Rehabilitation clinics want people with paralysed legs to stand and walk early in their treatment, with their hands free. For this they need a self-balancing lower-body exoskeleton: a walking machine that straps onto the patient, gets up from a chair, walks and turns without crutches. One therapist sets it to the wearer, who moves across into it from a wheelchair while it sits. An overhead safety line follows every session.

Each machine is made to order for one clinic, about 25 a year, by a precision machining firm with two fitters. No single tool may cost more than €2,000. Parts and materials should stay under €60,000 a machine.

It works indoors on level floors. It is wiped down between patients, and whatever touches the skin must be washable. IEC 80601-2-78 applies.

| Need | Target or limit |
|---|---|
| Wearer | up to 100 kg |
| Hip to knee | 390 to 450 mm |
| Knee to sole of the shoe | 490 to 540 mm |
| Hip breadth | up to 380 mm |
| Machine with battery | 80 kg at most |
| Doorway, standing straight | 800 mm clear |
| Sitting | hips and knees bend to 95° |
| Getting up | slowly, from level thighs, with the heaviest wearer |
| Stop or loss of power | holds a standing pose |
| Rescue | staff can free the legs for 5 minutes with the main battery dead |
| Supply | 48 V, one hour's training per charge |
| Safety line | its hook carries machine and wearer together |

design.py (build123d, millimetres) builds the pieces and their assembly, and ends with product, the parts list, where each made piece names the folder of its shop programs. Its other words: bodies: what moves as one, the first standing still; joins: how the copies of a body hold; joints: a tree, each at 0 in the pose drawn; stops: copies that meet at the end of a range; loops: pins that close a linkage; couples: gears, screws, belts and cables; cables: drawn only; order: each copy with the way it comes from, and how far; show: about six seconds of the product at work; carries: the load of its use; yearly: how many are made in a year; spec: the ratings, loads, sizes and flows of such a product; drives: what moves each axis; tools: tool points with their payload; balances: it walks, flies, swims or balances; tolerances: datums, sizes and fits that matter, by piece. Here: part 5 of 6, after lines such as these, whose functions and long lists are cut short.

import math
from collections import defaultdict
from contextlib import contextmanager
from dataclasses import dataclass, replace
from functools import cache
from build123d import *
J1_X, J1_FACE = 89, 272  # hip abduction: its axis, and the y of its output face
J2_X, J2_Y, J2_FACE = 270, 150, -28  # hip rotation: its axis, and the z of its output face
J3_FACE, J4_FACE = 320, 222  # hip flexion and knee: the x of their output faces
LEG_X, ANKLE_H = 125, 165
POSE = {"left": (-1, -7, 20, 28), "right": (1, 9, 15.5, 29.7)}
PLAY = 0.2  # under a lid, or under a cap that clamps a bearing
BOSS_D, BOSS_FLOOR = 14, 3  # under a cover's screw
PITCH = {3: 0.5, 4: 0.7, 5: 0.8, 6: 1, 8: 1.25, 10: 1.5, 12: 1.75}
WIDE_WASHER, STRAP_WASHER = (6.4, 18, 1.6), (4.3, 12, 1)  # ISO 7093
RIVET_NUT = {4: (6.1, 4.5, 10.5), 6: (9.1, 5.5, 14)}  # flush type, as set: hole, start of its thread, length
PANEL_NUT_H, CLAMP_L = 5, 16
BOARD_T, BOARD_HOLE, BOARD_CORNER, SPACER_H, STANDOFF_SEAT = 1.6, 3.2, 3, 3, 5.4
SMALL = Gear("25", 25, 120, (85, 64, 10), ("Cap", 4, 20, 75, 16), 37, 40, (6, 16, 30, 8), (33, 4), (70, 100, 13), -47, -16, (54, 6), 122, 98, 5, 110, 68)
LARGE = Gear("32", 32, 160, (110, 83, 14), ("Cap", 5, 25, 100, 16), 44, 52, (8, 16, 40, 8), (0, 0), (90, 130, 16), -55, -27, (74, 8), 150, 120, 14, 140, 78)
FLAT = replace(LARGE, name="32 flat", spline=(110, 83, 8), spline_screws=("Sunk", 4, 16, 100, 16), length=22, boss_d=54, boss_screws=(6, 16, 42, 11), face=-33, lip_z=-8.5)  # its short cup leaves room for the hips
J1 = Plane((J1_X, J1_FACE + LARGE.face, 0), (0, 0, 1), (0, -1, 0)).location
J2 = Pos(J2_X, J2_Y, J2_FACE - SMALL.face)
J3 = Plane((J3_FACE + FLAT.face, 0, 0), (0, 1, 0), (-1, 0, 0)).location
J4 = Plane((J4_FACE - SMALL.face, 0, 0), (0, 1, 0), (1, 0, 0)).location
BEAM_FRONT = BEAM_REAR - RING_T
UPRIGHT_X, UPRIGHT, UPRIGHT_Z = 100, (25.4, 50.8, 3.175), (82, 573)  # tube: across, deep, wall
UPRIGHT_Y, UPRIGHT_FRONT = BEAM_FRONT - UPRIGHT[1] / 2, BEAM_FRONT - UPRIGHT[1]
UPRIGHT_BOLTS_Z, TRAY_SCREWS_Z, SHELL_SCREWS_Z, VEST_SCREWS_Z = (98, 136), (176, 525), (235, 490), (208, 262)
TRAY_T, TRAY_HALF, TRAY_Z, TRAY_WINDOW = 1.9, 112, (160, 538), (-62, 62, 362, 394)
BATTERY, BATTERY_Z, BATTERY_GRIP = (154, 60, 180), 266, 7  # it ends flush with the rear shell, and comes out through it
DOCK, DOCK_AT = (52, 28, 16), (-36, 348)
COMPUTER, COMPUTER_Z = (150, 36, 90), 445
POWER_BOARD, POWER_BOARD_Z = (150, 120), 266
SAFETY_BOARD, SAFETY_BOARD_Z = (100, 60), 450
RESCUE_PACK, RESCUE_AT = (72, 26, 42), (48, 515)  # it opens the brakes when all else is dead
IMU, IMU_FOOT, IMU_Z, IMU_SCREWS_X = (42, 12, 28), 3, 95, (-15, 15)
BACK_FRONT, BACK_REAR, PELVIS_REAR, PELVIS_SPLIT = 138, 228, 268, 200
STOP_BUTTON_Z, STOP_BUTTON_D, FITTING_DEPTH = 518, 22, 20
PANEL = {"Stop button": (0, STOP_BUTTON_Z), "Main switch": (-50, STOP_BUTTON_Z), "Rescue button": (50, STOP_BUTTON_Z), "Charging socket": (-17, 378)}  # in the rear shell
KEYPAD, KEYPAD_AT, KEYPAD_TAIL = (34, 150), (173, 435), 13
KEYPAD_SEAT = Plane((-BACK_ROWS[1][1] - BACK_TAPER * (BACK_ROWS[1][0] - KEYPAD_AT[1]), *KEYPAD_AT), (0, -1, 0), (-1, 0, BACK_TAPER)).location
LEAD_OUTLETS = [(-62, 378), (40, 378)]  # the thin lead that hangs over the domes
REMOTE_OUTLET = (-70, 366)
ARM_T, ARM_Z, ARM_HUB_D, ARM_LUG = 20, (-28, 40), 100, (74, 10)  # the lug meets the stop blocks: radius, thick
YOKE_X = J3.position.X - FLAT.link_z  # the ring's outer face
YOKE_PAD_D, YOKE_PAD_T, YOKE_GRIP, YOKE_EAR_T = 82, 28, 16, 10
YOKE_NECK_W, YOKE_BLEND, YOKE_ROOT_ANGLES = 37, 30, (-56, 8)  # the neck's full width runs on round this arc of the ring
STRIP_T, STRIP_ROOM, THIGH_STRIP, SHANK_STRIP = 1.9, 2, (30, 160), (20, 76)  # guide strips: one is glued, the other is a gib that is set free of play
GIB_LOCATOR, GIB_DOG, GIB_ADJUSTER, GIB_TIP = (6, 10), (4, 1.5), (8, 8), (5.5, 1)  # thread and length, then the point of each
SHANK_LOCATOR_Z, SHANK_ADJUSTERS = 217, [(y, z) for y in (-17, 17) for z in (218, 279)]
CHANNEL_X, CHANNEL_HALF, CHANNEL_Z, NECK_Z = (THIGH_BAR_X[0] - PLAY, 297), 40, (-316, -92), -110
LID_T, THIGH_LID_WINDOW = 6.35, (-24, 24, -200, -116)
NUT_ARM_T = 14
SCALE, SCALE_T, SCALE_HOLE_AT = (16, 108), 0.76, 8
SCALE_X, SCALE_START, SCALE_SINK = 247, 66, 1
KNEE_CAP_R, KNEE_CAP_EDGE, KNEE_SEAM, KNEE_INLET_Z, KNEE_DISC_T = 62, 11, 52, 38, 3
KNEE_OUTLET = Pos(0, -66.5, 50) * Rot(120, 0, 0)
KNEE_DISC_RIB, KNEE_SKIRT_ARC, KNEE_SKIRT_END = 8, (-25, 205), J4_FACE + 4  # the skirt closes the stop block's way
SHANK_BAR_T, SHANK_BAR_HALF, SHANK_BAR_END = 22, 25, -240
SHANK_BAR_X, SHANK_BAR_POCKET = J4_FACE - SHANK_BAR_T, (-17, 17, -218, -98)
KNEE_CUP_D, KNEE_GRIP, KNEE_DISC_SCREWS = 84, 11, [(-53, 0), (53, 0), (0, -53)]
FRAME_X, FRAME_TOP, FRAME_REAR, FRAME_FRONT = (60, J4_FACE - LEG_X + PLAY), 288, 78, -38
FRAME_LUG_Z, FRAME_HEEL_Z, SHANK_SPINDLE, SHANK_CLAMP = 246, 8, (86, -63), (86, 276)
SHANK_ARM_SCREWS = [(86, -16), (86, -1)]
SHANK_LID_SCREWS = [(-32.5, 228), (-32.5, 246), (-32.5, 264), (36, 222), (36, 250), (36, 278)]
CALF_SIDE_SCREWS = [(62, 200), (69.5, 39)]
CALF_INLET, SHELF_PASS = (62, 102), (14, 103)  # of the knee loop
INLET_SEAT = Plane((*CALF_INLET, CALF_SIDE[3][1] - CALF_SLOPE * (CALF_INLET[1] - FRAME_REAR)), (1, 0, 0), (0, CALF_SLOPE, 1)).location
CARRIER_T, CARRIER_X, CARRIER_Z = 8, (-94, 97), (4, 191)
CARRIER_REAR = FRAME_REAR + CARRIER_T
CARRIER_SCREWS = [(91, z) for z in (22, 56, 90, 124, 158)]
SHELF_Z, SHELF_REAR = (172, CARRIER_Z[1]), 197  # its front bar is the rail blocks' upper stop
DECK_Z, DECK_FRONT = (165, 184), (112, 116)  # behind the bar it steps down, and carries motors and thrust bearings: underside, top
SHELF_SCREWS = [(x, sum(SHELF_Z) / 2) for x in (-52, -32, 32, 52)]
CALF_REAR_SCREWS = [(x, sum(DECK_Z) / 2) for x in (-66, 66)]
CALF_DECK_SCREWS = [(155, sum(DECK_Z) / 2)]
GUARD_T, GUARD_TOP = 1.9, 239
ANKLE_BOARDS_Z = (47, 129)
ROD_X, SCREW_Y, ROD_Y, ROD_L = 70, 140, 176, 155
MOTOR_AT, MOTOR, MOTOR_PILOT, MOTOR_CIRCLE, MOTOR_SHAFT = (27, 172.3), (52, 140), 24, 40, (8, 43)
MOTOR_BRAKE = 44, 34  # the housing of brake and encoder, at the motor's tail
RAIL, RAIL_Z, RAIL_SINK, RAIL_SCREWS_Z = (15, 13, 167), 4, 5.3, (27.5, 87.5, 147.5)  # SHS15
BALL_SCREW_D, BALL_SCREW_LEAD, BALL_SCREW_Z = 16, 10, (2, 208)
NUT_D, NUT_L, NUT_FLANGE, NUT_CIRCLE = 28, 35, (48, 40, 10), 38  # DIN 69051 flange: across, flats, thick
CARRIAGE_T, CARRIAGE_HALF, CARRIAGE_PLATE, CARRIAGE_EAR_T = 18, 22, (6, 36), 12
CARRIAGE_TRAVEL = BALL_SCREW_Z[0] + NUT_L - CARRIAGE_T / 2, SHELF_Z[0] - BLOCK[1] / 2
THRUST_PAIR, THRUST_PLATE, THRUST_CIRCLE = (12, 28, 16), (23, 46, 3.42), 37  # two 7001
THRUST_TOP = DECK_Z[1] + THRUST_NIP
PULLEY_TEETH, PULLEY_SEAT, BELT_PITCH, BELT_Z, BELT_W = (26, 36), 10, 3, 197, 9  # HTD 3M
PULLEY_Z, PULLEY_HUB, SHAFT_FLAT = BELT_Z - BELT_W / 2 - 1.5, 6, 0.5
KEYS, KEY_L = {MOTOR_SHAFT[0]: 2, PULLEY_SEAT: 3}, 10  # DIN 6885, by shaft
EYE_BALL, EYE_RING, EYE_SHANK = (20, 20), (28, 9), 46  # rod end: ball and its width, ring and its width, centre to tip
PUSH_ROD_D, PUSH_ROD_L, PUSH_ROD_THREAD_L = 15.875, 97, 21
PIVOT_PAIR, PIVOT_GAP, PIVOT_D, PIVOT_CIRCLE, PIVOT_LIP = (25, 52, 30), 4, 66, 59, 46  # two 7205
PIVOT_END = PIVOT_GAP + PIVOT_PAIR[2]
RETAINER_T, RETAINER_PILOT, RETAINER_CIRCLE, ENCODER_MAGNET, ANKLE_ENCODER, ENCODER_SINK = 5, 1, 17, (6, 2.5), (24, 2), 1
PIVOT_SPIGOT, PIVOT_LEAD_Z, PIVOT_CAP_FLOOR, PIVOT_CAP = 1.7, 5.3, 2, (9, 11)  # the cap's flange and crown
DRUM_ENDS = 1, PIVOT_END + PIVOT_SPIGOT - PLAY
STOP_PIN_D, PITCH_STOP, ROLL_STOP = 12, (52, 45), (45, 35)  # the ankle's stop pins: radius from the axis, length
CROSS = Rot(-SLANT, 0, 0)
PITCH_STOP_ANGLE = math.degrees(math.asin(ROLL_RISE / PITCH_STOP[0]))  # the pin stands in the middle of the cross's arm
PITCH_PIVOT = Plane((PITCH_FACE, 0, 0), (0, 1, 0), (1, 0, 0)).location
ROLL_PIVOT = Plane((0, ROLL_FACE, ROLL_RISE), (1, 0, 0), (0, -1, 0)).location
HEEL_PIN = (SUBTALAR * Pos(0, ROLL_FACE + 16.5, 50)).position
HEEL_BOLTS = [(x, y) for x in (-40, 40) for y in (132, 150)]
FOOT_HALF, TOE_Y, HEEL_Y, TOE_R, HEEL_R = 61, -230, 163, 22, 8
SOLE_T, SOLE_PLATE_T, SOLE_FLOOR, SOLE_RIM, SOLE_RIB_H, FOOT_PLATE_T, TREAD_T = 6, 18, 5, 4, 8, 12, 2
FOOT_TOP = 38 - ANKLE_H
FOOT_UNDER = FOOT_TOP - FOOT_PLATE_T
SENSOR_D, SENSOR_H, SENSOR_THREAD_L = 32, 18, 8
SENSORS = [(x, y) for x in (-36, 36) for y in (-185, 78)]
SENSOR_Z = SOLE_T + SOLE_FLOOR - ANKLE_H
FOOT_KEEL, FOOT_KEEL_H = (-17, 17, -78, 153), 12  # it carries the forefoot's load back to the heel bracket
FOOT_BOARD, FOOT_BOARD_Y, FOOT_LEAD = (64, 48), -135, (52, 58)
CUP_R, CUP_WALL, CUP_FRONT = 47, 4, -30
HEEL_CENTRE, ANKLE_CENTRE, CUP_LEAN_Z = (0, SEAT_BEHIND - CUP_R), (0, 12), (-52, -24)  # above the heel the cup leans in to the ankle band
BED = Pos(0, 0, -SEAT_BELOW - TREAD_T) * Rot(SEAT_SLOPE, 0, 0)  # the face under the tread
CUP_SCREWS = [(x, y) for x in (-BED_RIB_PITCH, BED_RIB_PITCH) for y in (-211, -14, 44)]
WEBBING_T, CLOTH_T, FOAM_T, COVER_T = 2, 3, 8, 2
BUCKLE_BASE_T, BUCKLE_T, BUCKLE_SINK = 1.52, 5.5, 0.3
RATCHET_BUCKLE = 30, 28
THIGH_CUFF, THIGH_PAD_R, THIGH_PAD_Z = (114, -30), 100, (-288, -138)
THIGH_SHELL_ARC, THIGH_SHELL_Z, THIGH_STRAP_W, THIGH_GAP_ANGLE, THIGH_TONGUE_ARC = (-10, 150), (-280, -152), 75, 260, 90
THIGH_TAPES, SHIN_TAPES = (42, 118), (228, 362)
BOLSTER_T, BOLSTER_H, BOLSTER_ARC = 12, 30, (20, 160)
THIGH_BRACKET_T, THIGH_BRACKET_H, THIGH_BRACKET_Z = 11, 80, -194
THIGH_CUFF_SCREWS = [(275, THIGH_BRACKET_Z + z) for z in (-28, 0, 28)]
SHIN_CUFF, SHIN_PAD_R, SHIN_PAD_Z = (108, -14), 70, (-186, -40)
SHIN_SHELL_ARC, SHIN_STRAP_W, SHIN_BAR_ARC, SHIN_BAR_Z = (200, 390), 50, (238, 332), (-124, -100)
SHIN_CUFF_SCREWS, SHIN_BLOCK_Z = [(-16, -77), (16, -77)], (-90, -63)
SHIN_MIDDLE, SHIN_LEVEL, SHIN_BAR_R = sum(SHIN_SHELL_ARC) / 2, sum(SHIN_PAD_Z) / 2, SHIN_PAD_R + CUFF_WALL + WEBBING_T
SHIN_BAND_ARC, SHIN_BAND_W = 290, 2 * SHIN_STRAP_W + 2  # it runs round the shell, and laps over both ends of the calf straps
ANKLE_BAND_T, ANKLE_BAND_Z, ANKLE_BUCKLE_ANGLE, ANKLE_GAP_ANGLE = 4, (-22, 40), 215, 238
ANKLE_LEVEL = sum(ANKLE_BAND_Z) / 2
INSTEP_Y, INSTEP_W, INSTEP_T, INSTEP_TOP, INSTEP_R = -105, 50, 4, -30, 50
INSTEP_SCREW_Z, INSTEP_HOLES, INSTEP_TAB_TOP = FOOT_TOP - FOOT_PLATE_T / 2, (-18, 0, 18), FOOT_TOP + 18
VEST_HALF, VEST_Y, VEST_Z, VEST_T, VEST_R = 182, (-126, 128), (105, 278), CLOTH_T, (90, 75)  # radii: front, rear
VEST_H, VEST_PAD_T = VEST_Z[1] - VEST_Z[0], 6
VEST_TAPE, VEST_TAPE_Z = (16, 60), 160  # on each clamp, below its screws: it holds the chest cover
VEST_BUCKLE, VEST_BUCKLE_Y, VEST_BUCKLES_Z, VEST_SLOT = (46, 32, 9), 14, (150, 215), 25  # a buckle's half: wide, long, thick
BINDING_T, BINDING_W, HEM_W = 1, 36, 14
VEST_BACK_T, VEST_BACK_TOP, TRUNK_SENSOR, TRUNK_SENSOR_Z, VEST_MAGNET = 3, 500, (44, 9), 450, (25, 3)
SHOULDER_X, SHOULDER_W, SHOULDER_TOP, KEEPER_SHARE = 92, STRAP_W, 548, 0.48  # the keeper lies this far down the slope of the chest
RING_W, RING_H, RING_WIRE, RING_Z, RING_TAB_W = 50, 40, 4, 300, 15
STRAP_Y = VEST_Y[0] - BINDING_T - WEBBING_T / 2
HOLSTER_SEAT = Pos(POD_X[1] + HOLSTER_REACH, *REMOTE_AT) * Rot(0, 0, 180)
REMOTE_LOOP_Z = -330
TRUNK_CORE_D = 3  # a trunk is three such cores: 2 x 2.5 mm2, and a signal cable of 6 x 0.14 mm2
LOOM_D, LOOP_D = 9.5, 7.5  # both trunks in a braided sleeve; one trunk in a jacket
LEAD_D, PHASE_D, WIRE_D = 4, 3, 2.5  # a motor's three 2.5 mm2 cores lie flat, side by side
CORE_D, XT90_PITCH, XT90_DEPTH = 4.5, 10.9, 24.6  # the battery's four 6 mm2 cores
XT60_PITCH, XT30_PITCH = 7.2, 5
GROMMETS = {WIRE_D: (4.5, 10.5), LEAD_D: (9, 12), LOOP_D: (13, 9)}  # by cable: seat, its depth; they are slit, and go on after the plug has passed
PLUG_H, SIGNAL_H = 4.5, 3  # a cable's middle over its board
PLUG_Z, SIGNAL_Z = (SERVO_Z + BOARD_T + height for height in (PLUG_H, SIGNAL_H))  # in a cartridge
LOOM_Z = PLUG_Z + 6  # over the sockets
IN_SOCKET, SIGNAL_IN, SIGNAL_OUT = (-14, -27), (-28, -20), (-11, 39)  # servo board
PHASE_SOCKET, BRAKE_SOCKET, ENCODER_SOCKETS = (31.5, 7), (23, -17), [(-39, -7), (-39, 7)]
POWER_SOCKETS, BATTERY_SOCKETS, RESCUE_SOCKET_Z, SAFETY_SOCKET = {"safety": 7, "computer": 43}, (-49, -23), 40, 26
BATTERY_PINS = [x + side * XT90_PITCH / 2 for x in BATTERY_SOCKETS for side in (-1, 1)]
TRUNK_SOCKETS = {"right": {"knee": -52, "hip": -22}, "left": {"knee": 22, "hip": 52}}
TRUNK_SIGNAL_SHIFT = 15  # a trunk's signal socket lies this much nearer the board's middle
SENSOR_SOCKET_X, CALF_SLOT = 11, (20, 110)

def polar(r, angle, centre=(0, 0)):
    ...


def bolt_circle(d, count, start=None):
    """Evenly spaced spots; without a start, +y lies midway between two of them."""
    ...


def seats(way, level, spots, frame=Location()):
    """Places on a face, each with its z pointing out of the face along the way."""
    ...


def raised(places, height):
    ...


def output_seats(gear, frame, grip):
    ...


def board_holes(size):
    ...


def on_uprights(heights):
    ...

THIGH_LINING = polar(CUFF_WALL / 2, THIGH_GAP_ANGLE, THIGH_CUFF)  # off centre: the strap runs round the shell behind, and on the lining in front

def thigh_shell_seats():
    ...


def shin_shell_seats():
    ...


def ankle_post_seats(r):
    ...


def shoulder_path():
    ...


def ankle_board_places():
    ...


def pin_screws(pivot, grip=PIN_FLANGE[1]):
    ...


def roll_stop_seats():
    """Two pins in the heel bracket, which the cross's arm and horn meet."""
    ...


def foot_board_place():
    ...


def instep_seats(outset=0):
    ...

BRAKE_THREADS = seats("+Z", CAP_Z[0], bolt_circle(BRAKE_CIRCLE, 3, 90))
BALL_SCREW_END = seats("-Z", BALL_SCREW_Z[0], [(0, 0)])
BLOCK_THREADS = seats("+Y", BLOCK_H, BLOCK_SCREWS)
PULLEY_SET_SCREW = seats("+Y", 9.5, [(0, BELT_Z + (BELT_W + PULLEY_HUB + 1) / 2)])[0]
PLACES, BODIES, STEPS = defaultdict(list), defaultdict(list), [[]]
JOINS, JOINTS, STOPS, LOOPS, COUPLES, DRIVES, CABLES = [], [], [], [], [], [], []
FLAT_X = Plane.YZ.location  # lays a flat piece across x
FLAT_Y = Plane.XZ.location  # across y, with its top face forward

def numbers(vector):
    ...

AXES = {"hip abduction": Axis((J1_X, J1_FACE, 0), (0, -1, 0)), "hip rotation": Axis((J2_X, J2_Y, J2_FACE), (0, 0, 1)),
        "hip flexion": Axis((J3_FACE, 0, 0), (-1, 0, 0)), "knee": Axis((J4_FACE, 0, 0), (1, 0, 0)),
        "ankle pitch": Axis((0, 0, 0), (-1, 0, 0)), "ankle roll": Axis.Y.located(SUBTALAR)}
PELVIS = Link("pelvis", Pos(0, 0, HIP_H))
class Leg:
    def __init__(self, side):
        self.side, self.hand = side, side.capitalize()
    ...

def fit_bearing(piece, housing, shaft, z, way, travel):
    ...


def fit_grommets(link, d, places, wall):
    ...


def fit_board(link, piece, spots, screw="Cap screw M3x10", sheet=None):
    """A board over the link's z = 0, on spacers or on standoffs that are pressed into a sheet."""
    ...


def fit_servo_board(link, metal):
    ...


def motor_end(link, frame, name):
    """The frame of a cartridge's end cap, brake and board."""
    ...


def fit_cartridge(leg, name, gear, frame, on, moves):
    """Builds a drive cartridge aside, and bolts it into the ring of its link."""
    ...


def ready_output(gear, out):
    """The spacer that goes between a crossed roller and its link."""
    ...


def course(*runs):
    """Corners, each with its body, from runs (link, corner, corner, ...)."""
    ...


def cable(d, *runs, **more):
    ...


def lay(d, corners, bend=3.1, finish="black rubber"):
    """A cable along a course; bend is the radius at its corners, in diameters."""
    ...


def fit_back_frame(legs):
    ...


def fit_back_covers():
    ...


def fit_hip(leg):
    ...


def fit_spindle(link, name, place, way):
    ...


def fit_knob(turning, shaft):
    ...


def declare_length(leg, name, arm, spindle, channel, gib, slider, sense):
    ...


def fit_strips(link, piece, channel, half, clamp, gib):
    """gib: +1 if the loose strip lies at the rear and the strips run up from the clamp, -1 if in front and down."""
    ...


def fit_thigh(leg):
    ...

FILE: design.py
def fit_screw_drive(leg, name, side):
    """Ball screw and carriage for one push rod."""
    shank, x = leg.shank, side * ROD_X
    heel = (shank.frame.inverse() * leg.foot.frame * Pos(x, HEEL_PIN.Y, HEEL_PIN.Z)).position
    level = heel.Z + math.sqrt(ROD_L**2 - (heel.X - x) ** 2 - (heel.Y - ROD_Y) ** 2)
    rail, seat = Pos(x, CARRIER_REAR, 0), Pos(x, SCREW_Y, 0)
    carriage, screw = shank.at(Pos(0, 0, level), f"{name} carriage"), shank.at(seat, f"{name} ball screw")
    with shank.group(f"{name} screw and carriage", "-Z", 220):
        nut, spindle = carriage.copy("Ball nut", seat * Pos(0, 0, CARRIAGE_T / 2)), screw.copy("Ball screw")
        shank.step([nut, spindle])
        with carriage.group(f"{name} carriage", "-Z", 150):
            carriage.put("Carriage", place=seat * Rot(0, 90 - 90 * side, 0), flip="Z")
            block = carriage.put("Rail block", "-Y", 20, rail)
            carriage.screws("Button screw M4x10", [rail * place for place in raised(BLOCK_THREADS, CARRIAGE_PLATE[0])])
        carriage.screws("Cap screw M5x20", seats("+Z", CARRIAGE_T / 2 + NUT_FLANGE[2], bolt_circle(NUT_CIRCLE, 4), seat))
    fit_bearing("Thrust bearing", shank.at(seat), screw, THRUST_TOP - THRUST_PAIR[2], "+Z", 50)
    shank.put("Thrust plate", "+Z", 35, seat * Pos(0, 0, THRUST_TOP))
    shank.screws("Button screw M4x12", seats("+Z", THRUST_TOP + THRUST_PLATE[2], bolt_circle(THRUST_CIRCLE, 3, 90), seat))
    screw.put("Bearing nut M12", "+Z", 35, Pos(0, 0, THRUST_TOP))
    washer, = screw.screws("Wide washer M6", BALL_SCREW_END, 10)
    screw.screws("Button screw M6x12", raised(BALL_SCREW_END, WIDE_WASHER[2]))
    slide = carriage.joint(f"{name} carriage", "slide", shank, "+Z", (x, CARRIER_REAR + RAIL[1] / 2, 0), range=[round(z - level, 2) for z in CARRIAGE_TRAVEL])
    ends = [nut, washer], [block, f"Motor shelf-{len(PLACES['Motor shelf'])}"]
    STOPS.extend({"joint": slide, "at": at, "between": pair} for at, pair in zip(JOINTS[-1]["range"], ends))
    turn = screw.joint(f"{name} ball screw", "hinge", shank, "+Z", (0, 0, THRUST_TOP))
    COUPLES.append({"follows": turn, "drive": slide, "ratio": (-360 if leg.side == "left" else 360) / BALL_SCREW_LEAD, "between": [spindle, nut], "unit": True})
    return carriage, screw

def fit_ankle_motor(leg, name, side, screw):
    """The motor hangs under the shelf, and turns its ball screw by a belt on top."""
    shank, mount = leg.shank, Pos(side * MOTOR_AT[0], MOTOR_AT[1], 0)
    rotor = shank.at(mount, f"{name} ankle rotor")
    motor = [shank.copy("Ankle motor", mount * Pos(0, 0, DECK_Z[0])), rotor.copy("Ankle motor shaft", Pos(0, 0, DECK_Z[0]))]
    shank.step(motor, "-Z", 50)
    places = seats("+Z", DECK_Z[1], bolt_circle(MOTOR_CIRCLE, 4), mount)
    shank.screws("Wide washer M4", places, 10)
    shank.screws("Cap screw M4x25", raised(places, STRAP_WASHER[2]))
    pulleys = []
    for link, piece, bore in ((rotor, "Motor pulley", MOTOR_SHAFT[0]), (screw, "Screw pulley", PULLEY_SEAT)):
        link.put(f"Key {KEYS[bore]}", "-Y", 5)
        pulleys.append(link.put(piece, "+Z", 25))
        link.screws("Set screw M3x5", raised([PULLEY_SET_SCREW], bore / 2 - SHAFT_FLAT + 5 - 9.5), 7)
    belt = shank.copy("Toothed belt", Pos(0, 0, BELT_Z) * Rot(0, 90 - 90 * side, 0), "Z")
    STEPS[-1].append({"put": [belt], "in_place": "wound"})
    COUPLES.append({"follows": rotor.joint(f"{name} ankle rotor", "hinge", shank, "+Z", (0, 0, DECK_Z[0])), "drive": screw.name, "between": pulleys, "belt": belt})
    return motor


def fit_ankle_pin(link, pivot):
    link.at(pivot).put("Ankle pin", "-Z", 80)
    link.screws("Sunk screw M6x20", pin_screws(pivot))


def fit_shank(leg):
    lower, shank = leg.lower, leg.shank
    frame = shank.put(f"{leg.hand} shank frame")
    fit_ankle_pin(shank, CROSS * PITCH_PIVOT)
    shank.screws("Gib locator", seats("-Y", -SHANK_BAR_HALF - STRIP_T, [(SHANK_CLAMP[0], SHANK_LOCATOR_Z)]), 20)
    gib = fit_strips(shank, "Shank guide strip", frame, SHANK_BAR_HALF, SHANK_CLAMP, -1)
    with lower.group("shank slider", None, 0):
        slider = lower.put(f"{leg.hand} shank slider")
        arm = lower.put("Shank nut arm", "-Z", 20, Pos(LEG_X, 0, SHANK_BAR_END - NUT_ARM_T / 2), "Z")
        lower.screws("Cap screw M5x25", seats("-Z", SHANK_BAR_END - NUT_ARM_T, SHANK_ARM_SCREWS, Pos(LEG_X, 0, 0)))
        turning, spindle = fit_spindle(shank, "shank", Pos(*SHANK_SPINDLE, FRAME_LUG_Z), "+Z")
    STEPS[-1][-1]["path"] = [numbers(shank.way("-Z") * 22), numbers(shank.way("+X") * 40)]  # laid in low, then slid up through the lug
    fit_knob(turning, spindle)
    scale = lower.at(Plane((J4_FACE - SCALE_SINK, 0, -SCALE_START), (0, -1, 0), (1, 0, 0)).location)
    scale.put("Length scale", "+Z", 15, glue=slider)
    scale.screws("Button screw M6x12", [Pos(0, SCALE_HOLE_AT, SCALE_T)])
    shank.put("Shank lid", "+X", 20, Pos(FRAME_X[1] + LID_T / 2, 0, 0) * FLAT_X, "Z")
    shank.screws("Button screw M5x16", seats("+X", FRAME_X[1] + LID_T, SHANK_LID_SCREWS))
    shank.screws("Gib adjuster", seats("+X", J4_FACE - LEG_X, SHANK_ADJUSTERS), 20)
    shank.screws("Clamp screw M8x16", seats("-Y", -SHANK_BAR_HALF - STRIP_T - CLAMP_L, [SHANK_CLAMP]))
    declare_length(leg, "shank", arm, spindle, frame, gib, slider, -1)
    with shank.group("ankle drives", "+Y", 30):
        carrier = shank.put("Ankle carrier", place=Pos(0, FRAME_REAR + CARRIER_T / 2, 0), flip="Y")
        for place in ankle_board_places():
            fit_servo_board(shank.at(place).unmirrored(), carrier)
        for x in (-ROD_X, ROD_X):
            shank.put("Rail", "+Y", 20, Pos(x, CARRIER_REAR, 0))
            shank.screws("Cap screw M4x14", seats("+Y", CARRIER_REAR + RAIL[1] - RAIL_SINK, [(x, z) for z in RAIL_SCREWS_Z]))
        shank.put("Motor shelf", "+Y", 30)
        shank.put("Belt guard", "-Y", 15, Pos(0, FRAME_REAR - GUARD_T / 2, 0) * FLAT_Y, "Z")
        shank.screws("Cap screw M5x20", seats("-Y", FRAME_REAR - GUARD_T, SHELF_SCREWS))
    shank.screws("Button screw M5x20", seats("+Y", CARRIER_REAR, CARRIER_SCREWS))
    return [(name, side, *fit_screw_drive(leg, name, side)) for name, side in (("outer", 1), ("inner", -1))]


def fit_foot(leg):
    foot = leg.foot
    fit_grommets(foot, LEAD_D, seats("+Z", FOOT_TOP, [(-FOOT_LEAD[0], FOOT_LEAD[1])]), foot.put("Foot plate"))
    with foot.group("heel", "+Z", 20):
        bracket = foot.put("Heel bracket")
        fit_ankle_pin(foot, CROSS * ROLL_PIVOT)
        JOINS.extend([pin, bracket, "press"] for pin in foot.screws("Dowel 12x35", raised(roll_stop_seats(), STOP_PIN_D - ROLL_STOP[1])))
    foot.screws("Cap screw M8x25", seats("-Z", FOOT_UNDER, HEEL_BOLTS))
    fit_board(foot.at(foot_board_place()), "Foot board", board_holes(FOOT_BOARD), "Cap screw M3x8")
    with foot.group("sole", "-Z", 25):
        plate = foot.put("Sole plate")
        foot.screws("Force sensor", seats("+Z", SENSOR_Z, SENSORS), 20)
        foot.screws("Sunk screw M6x12", seats("-Z", SENSOR_Z - SOLE_FLOOR, SENSORS))
        foot.put("Sole", "-Z", 10, Pos(0, 0, -ANKLE_H), glue=plate)
        foot.put("Sole seal", "+Z", 10, Pos(0, 0, SOLE_T + SOLE_PLATE_T - ANKLE_H), glue=plate)
    foot.screws("Sunk screw M6x16", seats("+Z", FOOT_TOP, SENSORS))


def close_pivot(pin, drum):
    """Retainer, encoder and cap on one of the ankle's two pins."""
    retainer = pin.put("Pin retainer", "+Z", 15, Pos(0, 0, PIVOT_END))
    pin.screws("Sunk screw M4x16", seats("+Z", PIVOT_END + RETAINER_T, bolt_circle(RETAINER_CIRCLE, 3)), 20)
    pin.put("Encoder magnet", "+Z", 10, Pos(0, 0, PIVOT_END + RETAINER_T - ENCODER_SINK), glue=retainer)
    with drum.group(f"pivot cap {len(PLACES['Pivot cap']) + 1}", "+Z", 15):
        cap = drum.put("Pivot cap", place=Pos(0, 0, PIVOT_END))
        drum.put("Ankle encoder", "-Z", 15, Pos(0, 0, PIVOT_END + PIVOT_CAP[1] - PIVOT_CAP_FLOOR) * Rot(180, 0, 0), glue=cap)
        fit_grommets(drum, WIRE_D, seats("+Y", PIVOT_D / 2, [(0, PIVOT_END + PIVOT_LEAD_Z)]), cap)
    drum.screws("Cap screw M3x16", seats("+Z", PIVOT_END + PIVOT_CAP[0], bolt_circle(PIVOT_CIRCLE, 6)), 20)


def fit_push_rod(leg, name, side, carriage):
    x = side * ROD_X
    top, bottom = Vector(x, ROD_Y, 0), (carriage.frame.inverse() * leg.foot.frame * Pos(x, HEEL_PIN.Y, HEEL_PIN.Z)).position
    up = (top - bottom).normalized()
    rod = carriage.at(Plane((top + bottom) / 2, Vector(1, 0, 0) - up * up.X, up).location, f"{name} push rod")
    with leg.cross.at(CROSS).group(f"{name} push rod", "+Y", 50):
        rod.put("Push rod")
        for end, link, centre in ((rod, carriage, top), (rod.at(Rot(180, 0, 0)), leg.foot, Vector(x, HEEL_PIN.Y, HEEL_PIN.Z))):
            with end.group(f"rod end {len(PLACES['Rod end']) + 1}", "+Z", 30):
                end.step([end.copy("Rod end", Pos(0, 0, ROD_L / 2)), link.copy("Rod end ball", Pos(centre) * FLAT_X)])
                end.put("Lock nut M10", "-Z", 30, Pos(0, 0, PUSH_ROD_L / 2))
    inward, outward = ("-X", "+X")[::side]
    carriage.put("Rod end seat", "+Y", 25, seats(outward, x + side * EYE_BALL[1] / 2, [(ROD_Y, 0)])[0])
    carriage.screws("Button screw M10x35", seats(inward, x - side * EYE_BALL[1] / 2, [(ROD_Y, 0)]), 37)
    leg.foot.put("Rod end seat", "+Y", 30, seats(inward, x - side * EYE_BALL[1] / 2, [(HEEL_PIN.Y, HEEL_PIN.Z)])[0])
    leg.foot.screws("Button screw M10x40", seats(outward, x + side * EYE_BALL[1] / 2, [(HEEL_PIN.Y, HEEL_PIN.Z)]))
    rod.joint(f"{name} push rod", "ball", carriage, "+Z", (0, 0, ROD_L / 2), range=[-22, 22])
    LOOPS.append({"between": [rod.name, leg.foot.name], "type": "ball", "at": numbers(carriage.point(bottom)), "axis": numbers(rod.way("+Z"))})


def fit_buckle(link, piece, place, strap):
    buckle = [link.copy(f"{piece} {part}", place, "Y") for part in ("base", "frame", "lever")]
    link.at(place).step(buckle, "+Z", 12)
    JOINS.append([buckle[0], strap, "sew"])


def on_cuff(centre, r, angle, z):
    """A place on a round strap, its x along the strap toward the other leg."""
    return Plane((*polar(r - BUCKLE_SINK, angle, centre), z), (*polar(1, angle - 90), 0), (*polar(1, angle), 0)).location


def thread_in(link, piece, place, **joins):
    """A strap is threaded through its buckle in place."""
    name = link.put(piece, place=place, flip="Z", **joins)
    STEPS[-1][-1]["in_place"] = "threaded"
    return name


def wrap(link, piece, centre, middle, z, flip="Y", **joins):
    """A pad or strap is laid round in place, with its middle at this angle and height."""
    name = link.copy(piece, Pos(*centre, z) * Rot(0, 0, middle), flip)
    STEPS[-1].append({"put": [name], "in_place": "wound"})
    JOINS.extend([name, other, kind] for kind, other in joins.items())
    return name


def fit_lower_leg(leg):
    shank, foot, cross = leg.shank, leg.foot, leg.cross.at(CROSS)
    pivots = (shank.at(CROSS * PITCH_PIVOT), cross.at(PITCH_PIVOT)), (foot.at(CROSS * ROLL_PIVOT), cross.at(ROLL_PIVOT))
    ready_output(SMALL, leg.lower.at(J4))
    with leg.lower.group("lower leg", "-X", 12):
        screw_drives = fit_shank(leg)
        with shank.group("foot", "+X", 40):
            fit_foot(leg)
            with pivots[1][1].group("ankle cross", "+Z", 45):
                arm = cross.put(f"{leg.hand} ankle cross")
                pivots[0][1].put("Dowel 12x45", "+Z", 50, Pos(*polar(PITCH_STOP[0], PITCH_STOP_ANGLE), DRUM_ENDS[1] - PITCH_STOP[1]), press=arm)
                for pin, drum in pivots:
                    fit_bearing("Ankle bearing", drum, pin, PIVOT_GAP, "+Z", 35)
            close_pivot(*pivots[1])
        close_pivot(*pivots[0])
        for name, side, carriage, _ in screw_drives:
            fit_push_rod(leg, name, side, carriage)
        for name, side, _, screw in screw_drives:
            axis, other = ("ankle pitch", "ankle roll")[::side]
            leg.drive(axis, fit_ankle_motor(leg, name, side, screw), brake=True, **{"with": f"{leg.side} {other}"})
        with shank.group("calf cover", "+Y", 290):
            fit_grommets(shank, LOOP_D, [INLET_SEAT], shank.put(f"{leg.hand} calf cover"))
        shank.screws("Button screw M4x10", seats("+X", FRAME_X[1] + BOSS_FLOOR, CALF_SIDE_SCREWS) + seats("+X", BOSS_FLOOR - CARRIER_X[0], CALF_DECK_SCREWS))
        shank.screws("Button screw M4x10", seats("+Y", SHELF_REAR + BOSS_FLOOR, CALF_REAR_SCREWS))
        fit_foot_straps(foot)
    leg.lower.screws("Cap screw M6x25", output_seats(SMALL, J4, KNEE_GRIP))
    leg.lower.put("Knee disc", "-X", KNEE_SKIRT_END - SHANK_BAR_X + 5, flip="Y")
    leg.lower.screws("Sunk screw M3x8", seats("-X", SHANK_BAR_X - KNEE_DISC_T, KNEE_DISC_SCREWS))


def fit_foot_straps(foot):
    with foot.group("heel cup", (0, -1, 1), 30):
        cup = foot.put("Heel cup")
        foot.put("Tread", (0, -1, 1), 15, BED, glue=cup)
        ankle = wrap(foot, "Ankle band", ANKLE_CENTRE, ANKLE_GAP_ANGLE - 180, ANKLE_LEVEL, "Z")
        for inner, outer in zip(ankle_post_seats(CUP_R - ANKLE_BAND_T - PLAY), ankle_post_seats(CUP_R + CUP_WALL)):
            foot.screws("Binding post", [inner], 15)
            foot.screws("Button screw M4x6", [outer * Rot(180, 0, 0)], 15)
    foot.screws("Button screw M4x12", seats("+Z", FOOT_TOP + BOSS_FLOOR, CUP_SCREWS), 45)
    fit_buckle(foot, "Ratchet buckle", on_cuff(ANKLE_CENTRE, CUP_R, ANKLE_BUCKLE_ANGLE, ANKLE_LEVEL), ankle)
    thread_in(foot, "Ankle ladder", Pos(*ANKLE_CENTRE, ANKLE_LEVEL) * Rot(0, 0, ANKLE_BUCKLE_ANGLE - 90), sew=ankle)
    wrap(foot, "Ankle cover", ANKLE_CENTRE, ANKLE_GAP_ANGLE - 180, ANKLE_LEVEL, "Z", sew=ankle)  # it clings by hook-and-loop
    instep, outside = foot.put("Instep strap", "+Z", 30, Pos(0, INSTEP_Y, 0) * FLAT_Y, "Z"), FOOT_HALF + INSTEP_T
    foot.put("Instep tab", "-X", 10, Pos(-outside, INSTEP_Y, 0) * FLAT_X)
    for way, side in (("-X", -1), ("+X", 1)):
        foot.put("Instep clamp", way, 10, Pos(side * (outside + BUCKLE_BASE_T / 2), INSTEP_Y, INSTEP_SCREW_Z) * FLAT_X, "Z")
    fit_buckle(foot, "Ratchet buckle", Plane((-outside, INSTEP_Y, INSTEP_TAB_TOP + 1 + RATCHET_BUCKLE[1] / 2), (0, 0, 1), (-1, 0, 0)).location, instep)
    thread_in(foot, "Ladder strap", Pos(0, INSTEP_Y, 0) * FLAT_Y)
    (front, middle, rear), outer = instep_seats(INSTEP_T + BUCKLE_BASE_T)
    for places in ([front, *raised([middle], WEBBING_T), rear], outer):
        foot.screws("Button screw M4x16", places)


def fit_lining(link, limb, shell, centre, tapes, middle, level):
    """Cloth and foam are laminated into one washable lining, which clings to the shell's tapes."""
    strips = [link.at(Pos(*centre, level) * Rot(0, 0, angle)).put(f"{limb} lining tape", "-X", 10, flip="Y", glue=shell) for angle in tapes]
    lining = wrap(link, f"{limb} cuff", centre, middle, level)
    JOINS.extend([lining, strip, "sew"] for strip in strips)
    wrap(link, f"{limb} pad", centre, middle, level, glue=lining)
    return lining


def fit_cuffs(leg):
    """Each strap closes round limb and shell together, and the shell's screws go through it into the metal."""
    thigh, lower = leg.thigh, leg.lower
    with lower.group("shin shell", "-X", 15):
        shell = lower.put(f"{leg.hand} shin shell")
        strap = wrap(lower, "Shin band", SHIN_CUFF, SHIN_MIDDLE, SHIN_LEVEL)
        lower.put(f"{leg.hand} shin bar", (1, -1, 0), 30)
        for place in shin_shell_seats():
            lower.screws("Sunk screw M5x16", [place])
    lower.screws("Button screw M6x35", seats("+X", J4_FACE, SHIN_CUFF_SCREWS))
    fit_lining(lower, "Shin", shell, SHIN_CUFF, SHIN_TAPES, SHIN_MIDDLE, SHIN_LEVEL)
    for piece, side in (("Calf strap", 1), ("Lower calf strap", -1)):
        wrap(lower, piece, SHIN_CUFF, SHIN_MIDDLE - 180, SHIN_LEVEL + side * (SHIN_BAND_W - SHIN_STRAP_W) / 2, sew=strap)  # sewn at one end, hook-and-loop at the other
    with thigh.group("thigh shell", "+Y", 30):
        shell = thigh.put(f"{leg.hand} thigh shell")
        strap = wrap(thigh, "Thigh strap", THIGH_CUFF, THIGH_GAP_ANGLE - 180, THIGH_BRACKET_Z)
        thigh.put("Thigh bracket", "+Y", 30, Pos(0, 0, THIGH_BRACKET_Z), "Z")
        for place in thigh_shell_seats():
            thigh.screws("Sunk screw M5x14", [place])
    thigh.screws("Button screw M6x20", seats("+Y", CHANNEL_HALF + THIGH_BRACKET_T, THIGH_CUFF_SCREWS))
    lining = fit_lining(thigh, "Thigh", shell, THIGH_LINING, THIGH_TAPES, sum(THIGH_SHELL_ARC) / 2 - 60, sum(THIGH_PAD_Z) / 2)  # its ends overlap on a thinner thigh
    wrap(thigh, "Thigh bolster", THIGH_LINING, sum(BOLSTER_ARC) / 2, THIGH_SHELL_Z[1] + BOLSTER_H / 2, glue=lining)
    wrap(thigh, "Thigh tongue", THIGH_CUFF, THIGH_GAP_ANGLE, THIGH_BRACKET_Z, sew=strap)  # sewn at one end, hook-and-loop at the other: a buckle would press on the belly


def fit_vest(legs):
    cushion = PELVIS.put("Back pad", "-Y", 20, Pos(0, BACK_FRONT, 0) * FLAT_Y)
    chest = PELVIS.put("Chest band", "-Y", 30, Pos(0, 0, VEST_Z[0]), glue=cushion)
    tapes = []
    for x in (-UPRIGHT_X, UPRIGHT_X):
        clamp = PELVIS.put("Vest clamp", "-Y", 20, Pos(x, VEST_Y[1] - VEST_T, 0) * FLAT_Y)
        tapes.append(PELVIS.put("Vest tape", "-Y", 15, Pos(x, VEST_Y[1] - VEST_T - LID_T, VEST_TAPE_Z) * FLAT_Y, glue=clamp))
    PELVIS.screws("Sunk screw M6x60", seats("-Y", VEST_Y[1] - VEST_T - LID_T, on_uprights(VEST_SCREWS_Z)))
    with PELVIS.group("chest panel", "-Y", 80):
        panel = PELVIS.put("Chest panel", place=Pos(0, 0, VEST_Z[0]))
        PELVIS.put("Chest pad", "+Z", VEST_H + 10, Pos(0, 0, VEST_Z[0]), glue=panel)
        PELVIS.put("Chest hem", "-Y", 100, Pos(0, 0, VEST_Z[0]), sew=panel)
        binding = PELVIS.put("Chest binding", "-Y", 100, Pos(0, 0, VEST_Z[1] - BINDING_W), sew=panel)
    for side in (leg.pelvis.at(Pos(0, 0, z)) for leg in legs for z in VEST_BUCKLES_Z):
        halves = [side.copy(f"Vest buckle {half}", Pos(VEST_HALF, VEST_BUCKLE_Y, 0) * FLAT_X, "Y") for half in ("socket", "tongue")]
        side.step(halves, "+X", 12)
        JOINS.append([halves[0], chest, "sew"])
        thread_in(side, "Chest strap", Location(), sew=panel)
    seat = Plane((0, VEST_Y[1] - VEST_T, TRUNK_SENSOR_Z), (-1, 0, 0), (0, 1, 0)).location
    with PELVIS.group("vest back", "-Y", 20):
        back = PELVIS.put("Vest back", place=Pos(0, VEST_Y[1] - VEST_T, 0) * FLAT_Y, sew=chest)
        PELVIS.put("Sensor cradle", "+Y", 15, seat, glue=back)
        magnet = PELVIS.put("Vest magnet", "+Y", 15, seat, glue=back)
    PELVIS.put("Trunk sensor", "+Z", 150, seat * Pos(0, 0, VEST_MAGNET[1]), magnet=magnet)
    cover = PELVIS.put("Chest cover", "+Z", VEST_H + 10, Pos(0, 0, VEST_Z[0]))
    JOINS.extend([cover, tape, "sew"] for tape in tapes)
    high, low = (Vector(0, y, z) for y, z, _ in shoulder_path()[2:4])
    for x in (-SHOULDER_X, SHOULDER_X):
        front = Pos(x, STRAP_Y - WEBBING_T / 2, 0)
        strap = PELVIS.put("Shoulder strap", "+Z", 70, Pos(x - SHOULDER_W / 2, 0, 0) * FLAT_X, sew=back)
        ring = PELVIS.put("Strap ring", "+Z", 24, front * Pos(0, 0, RING_Z) * FLAT_Y, sew=strap)
        JOINS.append([PELVIS.put("Ring tab", place=Pos(x - RING_TAB_W / 2, 0, 0) * FLAT_X, sew=binding), ring, "sew"])
        STEPS[-1][-1]["in_place"] = "threaded"
        PELVIS.put("Strap adjuster", "-Y", 15, front * Pos(0, 0, RING_Z + 64) * FLAT_Y, sew=strap)  # the strap is threaded through it and the keeper
        PELVIS.at(Plane(high + (low - high) * KEEPER_SHARE + Vector(x, 0, 0), (1, 0, 0), (low - high).cross(Vector(1, 0, 0))).offset(WEBBING_T / 2).location).put("Strap keeper", "+Z", 15, sew=strap)


LEGS = [Leg(side) for side in POSE]
PELVIS.put("Pelvis beam")
for leg in LEGS:
    fit_cartridge(leg, "hip abduction", LARGE, J1, leg.pelvis, leg.arm)
fit_back_frame(LEGS)
fit_back_covers()
for fit in (fit_hip, fit_thigh, fit_lower_leg, fit_cuffs):
    for leg in LEGS:
        fit(leg)
fit_vest(LEGS)


# ================================================================ cables
BACK_PLUG_Y = UPRIGHT_FRONT - TRAY_T - SPACER_H - BOARD_T - PLUG_H
CALF_PLUG_Y, CALF_SIGNAL_Y = (CARRIER_REAR + SPACER_H + BOARD_T + height for height in (PLUG_H, SIGNAL_H))
BEHIND_TRAY, COMPUTER_PORTS = UPRIGHT_FRONT + 24, COMPUTER_Z - COMPUTER[2] / 2
LOOM_LANES = bolt_circle(2 * TRUNK_CORE_D, 6, 0)
HIP_LANES, KNEE_LANES = LOOM_LANES[2:5], [(0, 0), *LOOM_LANES[:2]]  # where the cores lie in the loom
LOOP_START = (0, 0, -GROMMETS[LOOP_D][1])  # the knee's trunk enters its jacket at the outlet's grommet


def spiral(r, angles, heights, count):
    """Corners of a run that climbs round a motor."""
    return [(*polar(r, angles[0] + (angles[1] - angles[0]) * k / count), heights[0] + (heights[1] - heights[0]) * k / count) for k in range(count + 1)]


def out_of_back(x, z):
    return [(x, BEHIND_TRAY + 6, COMPUTER_PORTS), (x, BEHIND_TRAY + 6, z), *((x, BACK_REAR + out, z) for out in (-13, 8, 24))]


def lay_back_cables():
    window, behind = sum(TRAY_WINDOW[2:]) / 2, BEHIND_TRAY
    power, computer, y = POWER_BOARD_Z + POWER_BOARD[1] / 2, COMPUTER_PORTS, BACK_PLUG_Y
    dock, beside = DOCK_AT[1] + DOCK[2] / 2, BATTERY[0] / 2 + 5
    for x in BATTERY_PINS:
        cable(CORE_D, (PELVIS, (x, y, power), (x, y, window - 3), (x, behind - 6, window - 3), (x, behind - 6, dock)))
    x = POWER_SOCKETS["computer"]
    cable(LEAD_D, (PELVIS, (x, y, power), (x, y, window + 6), (x, behind, window + 6), (x, behind, computer)))
    for d, piece, way in ((LEAD_D, "Charging socket", [(PANEL["Charging socket"][0], dock)]), (WIRE_D, "Main switch", [(-beside, 505), (-beside, window - 6), (-55, window - 10), (-55, dock)])):
        x, z = PANEL[piece]
        cable(d, (PELVIS, (x, BACK_REAR - FITTING_DEPTH, z), *((u, behind, v) for u, v in [(x, z), *way])))
    x = POWER_SOCKETS["safety"]
    cable(LEAD_D, (PELVIS, (x, y, power), (x, y, dock), (SAFETY_SOCKET, y, computer), (SAFETY_SOCKET, y, SAFETY_BOARD_Z - SAFETY_BOARD[1] / 2)))
    over = TRAY_Z[1] + 5
    cable(LEAD_D, (PELVIS, (0, y, SAFETY_BOARD_Z + SAFETY_BOARD[1] / 2), (0, y - 3, over), (0, y + 23, over), (0, y + 23, STOP_BUTTON_Z), (0, BACK_REAR - 32, STOP_BUTTON_Z)))
    cable(WIRE_D, (PELVIS.at(KEYPAD_SEAT), (KEYPAD_TAIL, 0, 0), (KEYPAD_TAIL, 0, -60)),
          (PELVIS, (-68, y, window + 8), (-45, y, window + 8), (-45, behind, window + 8), (-45, behind, computer)))
    cable(WIRE_D, (PELVIS, (0, BEAM_FRONT - 7, IMU_Z + IMU[2] / 2), (0, BEAM_FRONT - 7, 135), (beside, behind, 145), (beside, behind, window), (60, behind, window), (60, behind, computer)))
    ends = [out_of_back(x, z) for x, z in LEAD_OUTLETS]
    hanging = [(-122, 276, 170), (-185, 328, 20), (-120, 332, -68), (0, 332, -68), (46, 328, 20), (52, 276, 170)]
    cable(LEAD_D, (PELVIS, *ends[0], *hanging, *ends[1][::-1]), bend=30, finish="grey rubber")


def lay_rescue_leads():
    """From the charging socket to the rescue pack, on to its button, and down to the power board."""
    (x, z), (socket_x, socket_z), back, lid = PANEL["Rescue button"], PANEL["Charging socket"], BACK_REAR - FITTING_DEPTH, UPRIGHT_FRONT + RESCUE_PACK[1]
    between, beside, end, level = (back + lid) / 2, COMPUTER[0] / 2 + 7, RESCUE_AT[0] - RESCUE_PACK[0] / 2, POWER_BOARD_Z + RESCUE_SOCKET_Z
    cable(WIRE_D, (PELVIS, (socket_x, back + 4, socket_z + STOP_BUTTON_D / 2), (socket_x, back + 4, z - 18), (socket_x, lid - 12, z - 18), (end, lid - 12, z - 18)))
    cable(WIRE_D, (PELVIS, (x - 5, lid, z), (x - 5, back, z)))
    cable(WIRE_D, (PELVIS, (x + 5, back, z), (x + 5, between - 2, z), (beside, between - 2, z), (beside, between - 2, z - 40), (beside, lid - 16, COMPUTER_Z), (beside, lid - 16, 370), (55, lid - 16, 370),
                   *((u, BACK_PLUG_Y, v) for u, v in ((55, 370), (55, 345), (90, 335), (90, level), (POWER_BOARD[0] / 2, level)))))


def lay_remote_lead(leg):
    """From the hand control, in a loop behind the hip, to the computer."""
    foot = HOLSTER_SEAT.position
    cable(LEAD_D, (leg.thigh, tuple(foot), (foot.X, foot.Y, REMOTE_LOOP_Z), (foot.X + 4, 20, REMOTE_LOOP_Z)),
          (PELVIS, (-358, 75, -30), (-350, 195, 122), (-170, 255, 150), (-100, 268, 300), *out_of_back(*REMOTE_OUTLET)[::-1]), bend=15)


def alongside(corners, shift):
    """The course of a core that starts beside another course by a shift, and keeps its distance round every corner."""
    ways = [(b[1] - a[1]).normalized() for a, b in zip(corners, corners[1:])]
    core = [(corners[0][0], corners[0][1] + shift)]
    for (name, spot), way, onward in zip(corners[1:], ways, ways[1:] + ways[-1:]):
        core.append((name, core[-1][1] + way * ((spot - core[-1][1]).dot(way + onward) / way.dot(way + onward))))
    return core


def from_power_board(side, trunk):
    """The first corners of a trunk's three cores."""
    x, edge = TRUNK_SOCKETS[side][trunk], POWER_BOARD_Z - POWER_BOARD[1] / 2
    return [course((PELVIS, (u, BACK_PLUG_Y, edge), (u, BACK_PLUG_Y, edge - 50))) for u in (x - math.copysign(TRUNK_SIGNAL_SHIFT, x), x - XT60_PITCH / 2, x + XT60_PITCH / 2)]


def into_servo_board(rear):
    """The last corners of the three cores that feed a board, clear of the cover's boss."""
    mouths = [(*SIGNAL_IN, SIGNAL_Z), *((IN_SOCKET[0] + side * XT30_PITCH / 2, IN_SOCKET[1], PLUG_Z) for side in (-1, 1))]
    return [course((rear, (max(x, -25), y - 9, PLUG_Z + 1), (x, y, z))) for x, y, z in mouths]


def lay_branches(cores, rear, splice):
    """A board's own branch leaves each core of the trunk at a crimped splice, near this spot."""
    for core, end in zip(cores, into_servo_board(rear)):
        middles = [(a[1] + b[1]) / 2 for a, b in zip(core, core[1:])]
        lay(TRUNK_CORE_D, [(rear.name, min(middles, key=lambda spot: (spot - rear.point(splice)).length)), *end])

def lay_trunks(leg):
    """Both trunks run as one loom through the hip's first two drives; the knee's goes on alone through the third, and down the thigh."""
    abduction, rotation, flexion, knee = (motor_end(*place) for place in zip((leg.pelvis, leg.arm, leg.yoke, leg.upper), (J1, J2, J3, J4), AXES))
    hand, behind, under, inboard = 1 if leg.side == "left" else -1, J1_FACE + ARM_T + 6, J2_FACE - YOKE_PAD_T - 6, YOKE_X - YOKE_NECK_W - 6
    loom = course((abduction, (0, -100, LOOM_Z), (0, 0, LOOM_Z)),
                  (leg.arm, (J1_X, behind, 0), (186, behind, 0), (210, 284, 48), (239, 214, 52)),
                  (rotation, *spiral(57.5, (60 + 24 * hand, -58), (38, LOOM_Z), 6 + hand), (0, -57, LOOM_Z), (0, 0, LOOM_Z)),
                  (leg.yoke, (J2_X, J2_Y, under), (inboard, 112, under), (inboard, 42, under)),
                  (leg.yoke.at(J3), *spiral(68, (80, 130), (43, 58), 2)))
    start, middle = Plane(loom[0][1], abduction.way("+X"), abduction.way("+Y")), sum(map(Vector, KNEE_LANES), Vector()) / len(KNEE_LANES)

    def shift(lane):
        return start.from_local_coords(lane) - start.origin

    hip = [first + alongside(loom, shift(lane)) + course((flexion, (IN_SOCKET[0] + 4 * k - 6, -58, PLUG_Z))) + last
           for k, (lane, first, last) in enumerate(zip(HIP_LANES, from_power_board(leg.side, "hip"), into_servo_board(flexion)))]
    round_head = [(336, 0, 0), (332, -43, 45), (332, -68, 12), (332, -64, -44), (329, -56, -106)]
    slack = [(292, -55, -118), (296, -128, -170), (302, -128, -222), (305, 0, -232)]
    onward = alongside(loom, shift(middle)) + course(
        (flexion, (0, -50, PLUG_Z - 0.5), (0, 0, PLUG_Z - 0.5)), (leg.thigh, *round_head, *slack),
        (knee, (-1, 57, KNEE_INLET_Z - 2), *spiral(55.5, (58, -46), (KNEE_INLET_Z, PLUG_Z - 6), 4), (22, -44, PLUG_Z - 0.5), (0, -41.5, PLUG_Z - 0.6)), (knee.at(KNEE_OUTLET), LOOP_START))
    legs = [first + alongside(onward, shift(Vector(lane) - middle)) for lane, first in zip(KNEE_LANES, from_power_board(leg.side, "knee"))]
    for core in hip + legs:
        lay(TRUNK_CORE_D, core)
    for cores, rear in ((hip, abduction), (hip, rotation), (legs, knee)):
        lay_branches(cores, rear, (10, -52, PLUG_Z))


def lay_calf_cables(leg):
    shank, box, knee, (low, high) = leg.shank, leg.shank.unmirrored(), motor_end(leg.upper, J4, "knee"), ANKLE_BOARDS_Z
    y, thin, (x_in, z_in), lane = CALF_PLUG_Y, CALF_SIGNAL_Y, IN_SOCKET, SHELF_PASS[1]
    cable(LOOP_D, (knee.at(KNEE_OUTLET), LOOP_START, (0, 0, 45)),
          (shank, (166, -28, 272), (162, 38, 254), (148, 108, 280), (122, 160, 348)), (shank.at(INLET_SEAT), (0, 0, 113), (0, 0, -27)),
          (box, (x_in, lane, SHELF_Z[1] + 9), (x_in, lane, low - z_in + 38), (x_in, y, low - z_in + 12), (x_in, y, low - z_in)))
    cable(TRUNK_CORE_D, (box, (x_in, lane, SHELF_Z[1] - 4), (x_in, y, high - z_in + 6), (x_in, y, high - z_in)))  # the upper board's branch: its three cores lie flat
    for side, level, pivot in ((1, high, ROLL_PIVOT), (-1, low, PITCH_PIVOT)):
        x, front, tail = side * MOTOR_AT[0], MOTOR_AT[1] - MOTOR[0] / 2, SHELF_Z[0] - MOTOR[1]
        phase, brake, ports = level - PHASE_SOCKET[1], level - BRAKE_SOCKET[1], [[(u - 7, thin + 17, level - v), (u - 8.5, thin, level - v), (u, thin, level - v)] for u, v in ENCODER_SOCKETS]
        cable(PHASE_D, (box, (x, front, tail + 42), (x, front - 12, tail + 42), *((PHASE_SOCKET[0], *spot) for spot in ((y + 20, phase + 17), (y, phase + 17), (y, phase)))))
        cable(WIRE_D, (box, (x, front, tail + 36), (x, front - 19, tail + 36), (40, thin + 20, brake), (40, thin, brake), (BRAKE_SOCKET[0], thin, brake)))
        cable(WIRE_D, (box, (x, MOTOR_AT[1] - MOTOR_BRAKE[0] / 2, tail + 10), (x, front - 12 - 3 * side, tail + 10), *[(-40, 126, tail + 36)] * (side > 0), *ports[0]))
        slack = [(-32, 132, -26), (-36, 106, -22)] if side > 0 else [(120, 58, 22), (120, 62, -10), (50, 92, -16)]
        cable(WIRE_D, (leg.cross.at(CROSS * pivot * Pos(0, 0, PIVOT_END)), (0, ANKLE_ENCODER[0] / 2, 6.7), (0, 16, 6.5), (0, 21, PIVOT_LEAD_Z), (0, 50, PIVOT_LEAD_Z)),
              (shank, *slack, (-side * 4, 104, -14), (-side * 4, 104, 12)), (box, (-34, 116 + 4 * side, 26), *ports[1]))


def lay_foot_cables(leg):
    x, y, level, half = -FOOT_LEAD[0], FOOT_LEAD[1], FOOT_UNDER - 1.6, FOOT_BOARD[1] / 2
    beside, nose = FOOT_KEEL[1] + 4, FOOT_KEEL[2] - 2
    cable(LEAD_D, (leg.shank.unmirrored(), (SIGNAL_OUT[0], CALF_SIGNAL_Y, ANKLE_BOARDS_Z[0] - SIGNAL_OUT[1]), (SIGNAL_OUT[0], CALF_SIGNAL_Y, -24)), (leg.shank, (-66, 76, -30)),
          (leg.foot, (x, y, -85), (x, y, level - 11.3), (-beside, 30, level - 7), (-beside, nose, level - 3.2), (0, nose - 18, level - 3.2), (0, FOOT_BOARD_Y + half, level - 0.5)))
    for x, y in SENSORS:
        side = math.copysign(1, x)
        socket = side * SENSOR_SOCKET_X
        if y < FOOT_BOARD_Y:
            way = [(x - side * SENSOR_D / 2, y), (socket, y), (socket, FOOT_BOARD_Y - half)]
        else:
            way = [(x, y - SENSOR_D / 2), (x, nose), (socket, nose - 20), (socket, FOOT_BOARD_Y + half)]
        cable(WIRE_D, (leg.foot, *((*spot, level) for spot in way)))


lay_back_cables()
lay_rescue_leads()
lay_remote_lead(LEGS[1])
for leg in LEGS:
    lay_trunks(leg)
    lay_calf_cables(leg)
    lay_foot_cables(leg)


# ================================================================ the list of pieces
ALLOY, SOFT_ALLOY, SHEET, STEEL, STAINLESS = "aluminium 7075-T6", "aluminium 6061-T6", "aluminium 5052-H32", "alloy steel 42CrMo4", "stainless steel 304"
GREY, BLACK, CLOTH, RED = "#3c3d42 paint", "#1b1b1e anodised aluminium", "#1d1c22 fabric", "#c8281e plastic"
HANDED, SIZES, GEARS = ["Left", "Right"], [SMALL.size, LARGE.size], [SMALL.name, LARGE.name, FLAT.name]
MADE = [
    (ALLOY, BLACK, ["Pelvis beam", "Thigh member", "Thigh slider", "Heel bracket", "Foot plate", "Sole plate", "Ankle carrier", "Pivot cap", "Shank nut arm", "Thigh lid", "Shank lid", "Thigh bracket", "Push rod",
                    *(f"{hand} {piece}" for hand in HANDED for piece in ("hip arm", "hip yoke", "shank slider", "shank frame", "ankle cross", "shin bar")),
                    *(f"Bearing housing {size}" for size in SIZES), *(f"Motor housing {name}" for name in GEARS)]),
    (ALLOY, "aluminium", ["End cap", "Carriage", "Motor shelf", *(f"Output spacer {size}" for size in SIZES), *(f"{piece} {name}" for name in GEARS for piece in ("Output flange", "Cable tube"))]),
    (SOFT_ALLOY, "aluminium", ["Left upright", "Right upright", "Top bar"]),
    (SOFT_ALLOY, BLACK, ["Belt guard", "Length knob", "Vest clamp"]),
    (ALLOY, GREY, ["Thigh top"]),
    (SHEET, "aluminium", ["Tray"]),
    ("aluminium 6061-T4", "#27408f paint", ["Handle"]),
    (STEEL, "blackened steel", ["Rotor shaft", "Ankle pin", "Pin retainer", "Length spindle", "Thigh nut arm"]),
    ("mild steel S235", "blackened steel", [f"Stop block {size}" for size in SIZES]),
    (STAINLESS, "stainless steel", ["Length scale", "Instep clamp", "Thrust plate"]),
    (STAINLESS, "#33373a paint", ["Thigh guide strip", "Shank guide strip"]),  # faced with PTFE
    ("PA12", GREY, ["Pelvis rear cover", "Pelvis front cover", "Back front shell", "Back rear shell", "Back cap", "Knee cap", "Knee disc", "Hip guard",
                    *(f"{hand} {piece}" for hand in HANDED for piece in ("arm cover", "turret cover", "hip drum", "hip disc", "thigh cover"))]),
    ("PA12", "#2e2e33 paint", [f"{hand} calf cover" for hand in HANDED]),
    ("PA12", "#1d1c22 paint", ["Heel cup", "Remote holster", "Sensor cradle", *(f"{hand} {piece}" for hand in HANDED for piece in ("thigh shell", "shin shell"))]),
    ("fabric", CLOTH, ["Thigh cuff", "Shin cuff", "Ankle band", "Instep strap", "Shoulder strap", "Ring tab", "Vest back", "Thigh strap", "Shin band", "Instep tab", "Thigh tongue", "Lower calf strap", "Ankle cover",
                       *(f"Chest {piece}" for piece in ("band", "panel", "strap", "binding", "hem", "cover"))]),
    ("fabric", "#b3202a fabric", ["Calf strap"]),
    ("foam", CLOTH, ["Back pad", "Hip pad", "Chest pad", "Thigh pad", "Thigh bolster", "Shin pad", "Sole seal"]),
    ("rubber NR", "black rubber", ["Sole", "Tread"]),
    ("FR4", "green", ["Servo board", "Power board", "Safety board", "Foot board"]),
]


def thread(d, start, end, male=False, pitch=None):
    return {"male": male, "d": d, "pitch": pitch or PITCH[d], "from": list(start), "to": list(end)}


def threads(places, d, depth):
    return [thread(d, place.position, (place * Pos(0, 0, -depth)).position) for place in places]


def unit(name, grams, finish="steel", material="steel", **more):
    return {"bought": name, "grams": grams, "finish": finish, "material": material, **more}


def parts(name, grams, **more):
    """The parts of one bought unit, each with its mass."""
    return {piece: unit(name, mass, **more) for piece, mass in grams.items()}


MOTOR_KIT = "frameless brushless motor 85 x 13, 20 poles, 48 V 700 W, 1.45 N m, with thermistor"
BRAKE_UNIT = "spring-applied brake 68 x 15, 48 V 8 W, 2.5 N m"
ANKLE_MOTOR = "brushless servo motor 52 x 140 with encoder, thermistor and spring-applied brake of 2 N m, 48 V 400 W, 0.9 N m"
BEVEL_UNIT = "bevel gearbox 1:1 for hand adjustment, 5 N m"
BALL_SCREW, GUIDE, ROD_END = "ball screw 16 x 10 with flange nut, ends machined", "caged ball linear guide SHS15V", "high-misalignment rod end M10"
STANDARDS = {"Cap": "ISO4762", "Clamp": "ISO4762", "Button": "ISO7380", "Sunk": "ISO10642", "Set": "ISO4026", "Tapping": "TAPPING"}
PIECES = {
    **{name: {"folder": name.lower().replace(" ", "_"), "material": material, "finish": finish} for material, finish, names in MADE for name in names},
    **{name: {"bought": f"{STANDARDS[name.split()[0]]} {name.split()[2]}"} for name in PLACES if " screw " in name},
    **parts("strain wave gear set, size 25, 120:1", {"Circular spline 25": 170, "Flexspline 25": 90, "Wave generator 25": 160}),
    **parts("strain wave gear set, size 32, 160:1", {"Circular spline 32": 400, "Flexspline 32": 170, "Wave generator 32": 320}),
    **parts("flat strain wave gear set, size 32, 160:1", {"Circular spline 32 flat": 230, "Flexspline 32 flat": 110, "Wave generator 32 flat": 170}),
    **parts("crossed roller bearing 70 x 100 x 13, sealed", {"Crossed roller 25 outer ring": 190, "Crossed roller 25 inner ring": 160}),
    **parts("crossed roller bearing 90 x 130 x 16, sealed", {"Crossed roller 32 outer ring": 410, "Crossed roller 32 inner ring": 340}),
    **parts("angular contact bearing pair 25 x 52 x 30, back to back", {"Ankle bearing outer ring": 170, "Ankle bearing inner ring": 90}),
    **parts("angular contact bearing pair 12 x 28 x 16, back to back", {"Thrust bearing outer ring": 30, "Thrust bearing inner ring": 14}),
    **parts("deep groove ball bearing 25 x 37 x 7, shielded", {"Rotor bearing outer ring": 13, "Rotor bearing inner ring": 9}),
    **parts("deep groove ball bearing 15 x 21 x 4, shielded", {"Tube bearing outer ring": 2, "Tube bearing inner ring": 1.5}),
    "Stator": unit(MOTOR_KIT, 290, "copper"),
    "Rotor": unit(MOTOR_KIT, 115),
    "Brake": unit(BRAKE_UNIT, 180, threads=threads(BRAKE_THREADS, 3, 7)),
    "Brake disc": unit(BRAKE_UNIT, 15),
    "Lip seal": unit("shaft seal 25 x 32 x 4", 3, "black rubber", "rubber NBR"),
    "O-ring 25": {"bought": "ORING 97x1.5"},
    "O-ring 32": {"bought": "ORING 127x1.5"},
    "V-ring seal": unit("V-ring seal V-18A", 0.5, "black rubber", "rubber NBR"),
    "Wave washer": unit("wave washer for a 37 mm bearing, free height 1.5", 1, material="spring steel"),
    "Motor encoder ring": unit("axial magnetic encoder ring 30 x 38, 10 pole pairs, on an aluminium hub with 24 bore", 7),
    "Output encoder ring": unit("axial magnetic nonius encoder ring 15 x 29 with hub, 32 and 31 pole pairs of 1.28 mm poles, for the iC-MU", 5),
    "Encoder magnet": {"bought": "MAGNET 6x2.5"},
    "Ankle encoder": unit("absolute magnetic encoder, 17 bit, 24 mm, 5 V", 3, "green", "FR4"),
    "Board spacer": unit("spacer 3.2 x 6 x 3", 0.5, "brass", "brass"),
    "Clinch standoff": unit("self-clinching standoff M3 x 3", 1, "zinc steel", threads=[thread(3, (0, 0, SPACER_H), (0, 0, 0.3 - TRAY_T))]),
    **{f"Rivet nut M{d}": unit(f"knurled blind rivet nut M{d}", round(d * d / 12, 1), "zinc steel", threads=[thread(d, (0, 0, -start), (0, 0, -end))]) for d, (_, start, end) in RIVET_NUT.items()},
    **{name: {"bought": f"ISO2338 {name.split()[1]}"} for name in PLACES if name.startswith("Dowel")},
    **{f"Key {size}": unit(f"parallel key DIN 6885 A {size} x {size} x {KEY_L}", round(0.075 * size * size, 1)) for size in KEYS.values()},
    "Gib locator": unit("dog point set screw ISO 4028 M6 x 10", 1.6, "blackened steel", threads=[thread(GIB_LOCATOR[0], (0, 0, GIB_LOCATOR[1] - GIB_DOG[1]), (0, 0, 0), True)]),
    "Gib adjuster": unit("brass-tipped set screw M8 x 8", 2.3, "blackened steel", threads=[thread(GIB_ADJUSTER[0], (0, 0, GIB_ADJUSTER[1]), (0, 0, GIB_TIP[1]), True)]),
    "Thermal pad": unit("thermal gap pad 20 x 16 x 3, 6 W/m K, self-adhesive", 3, "#7d8fa6 rubber", "silicone rubber"),
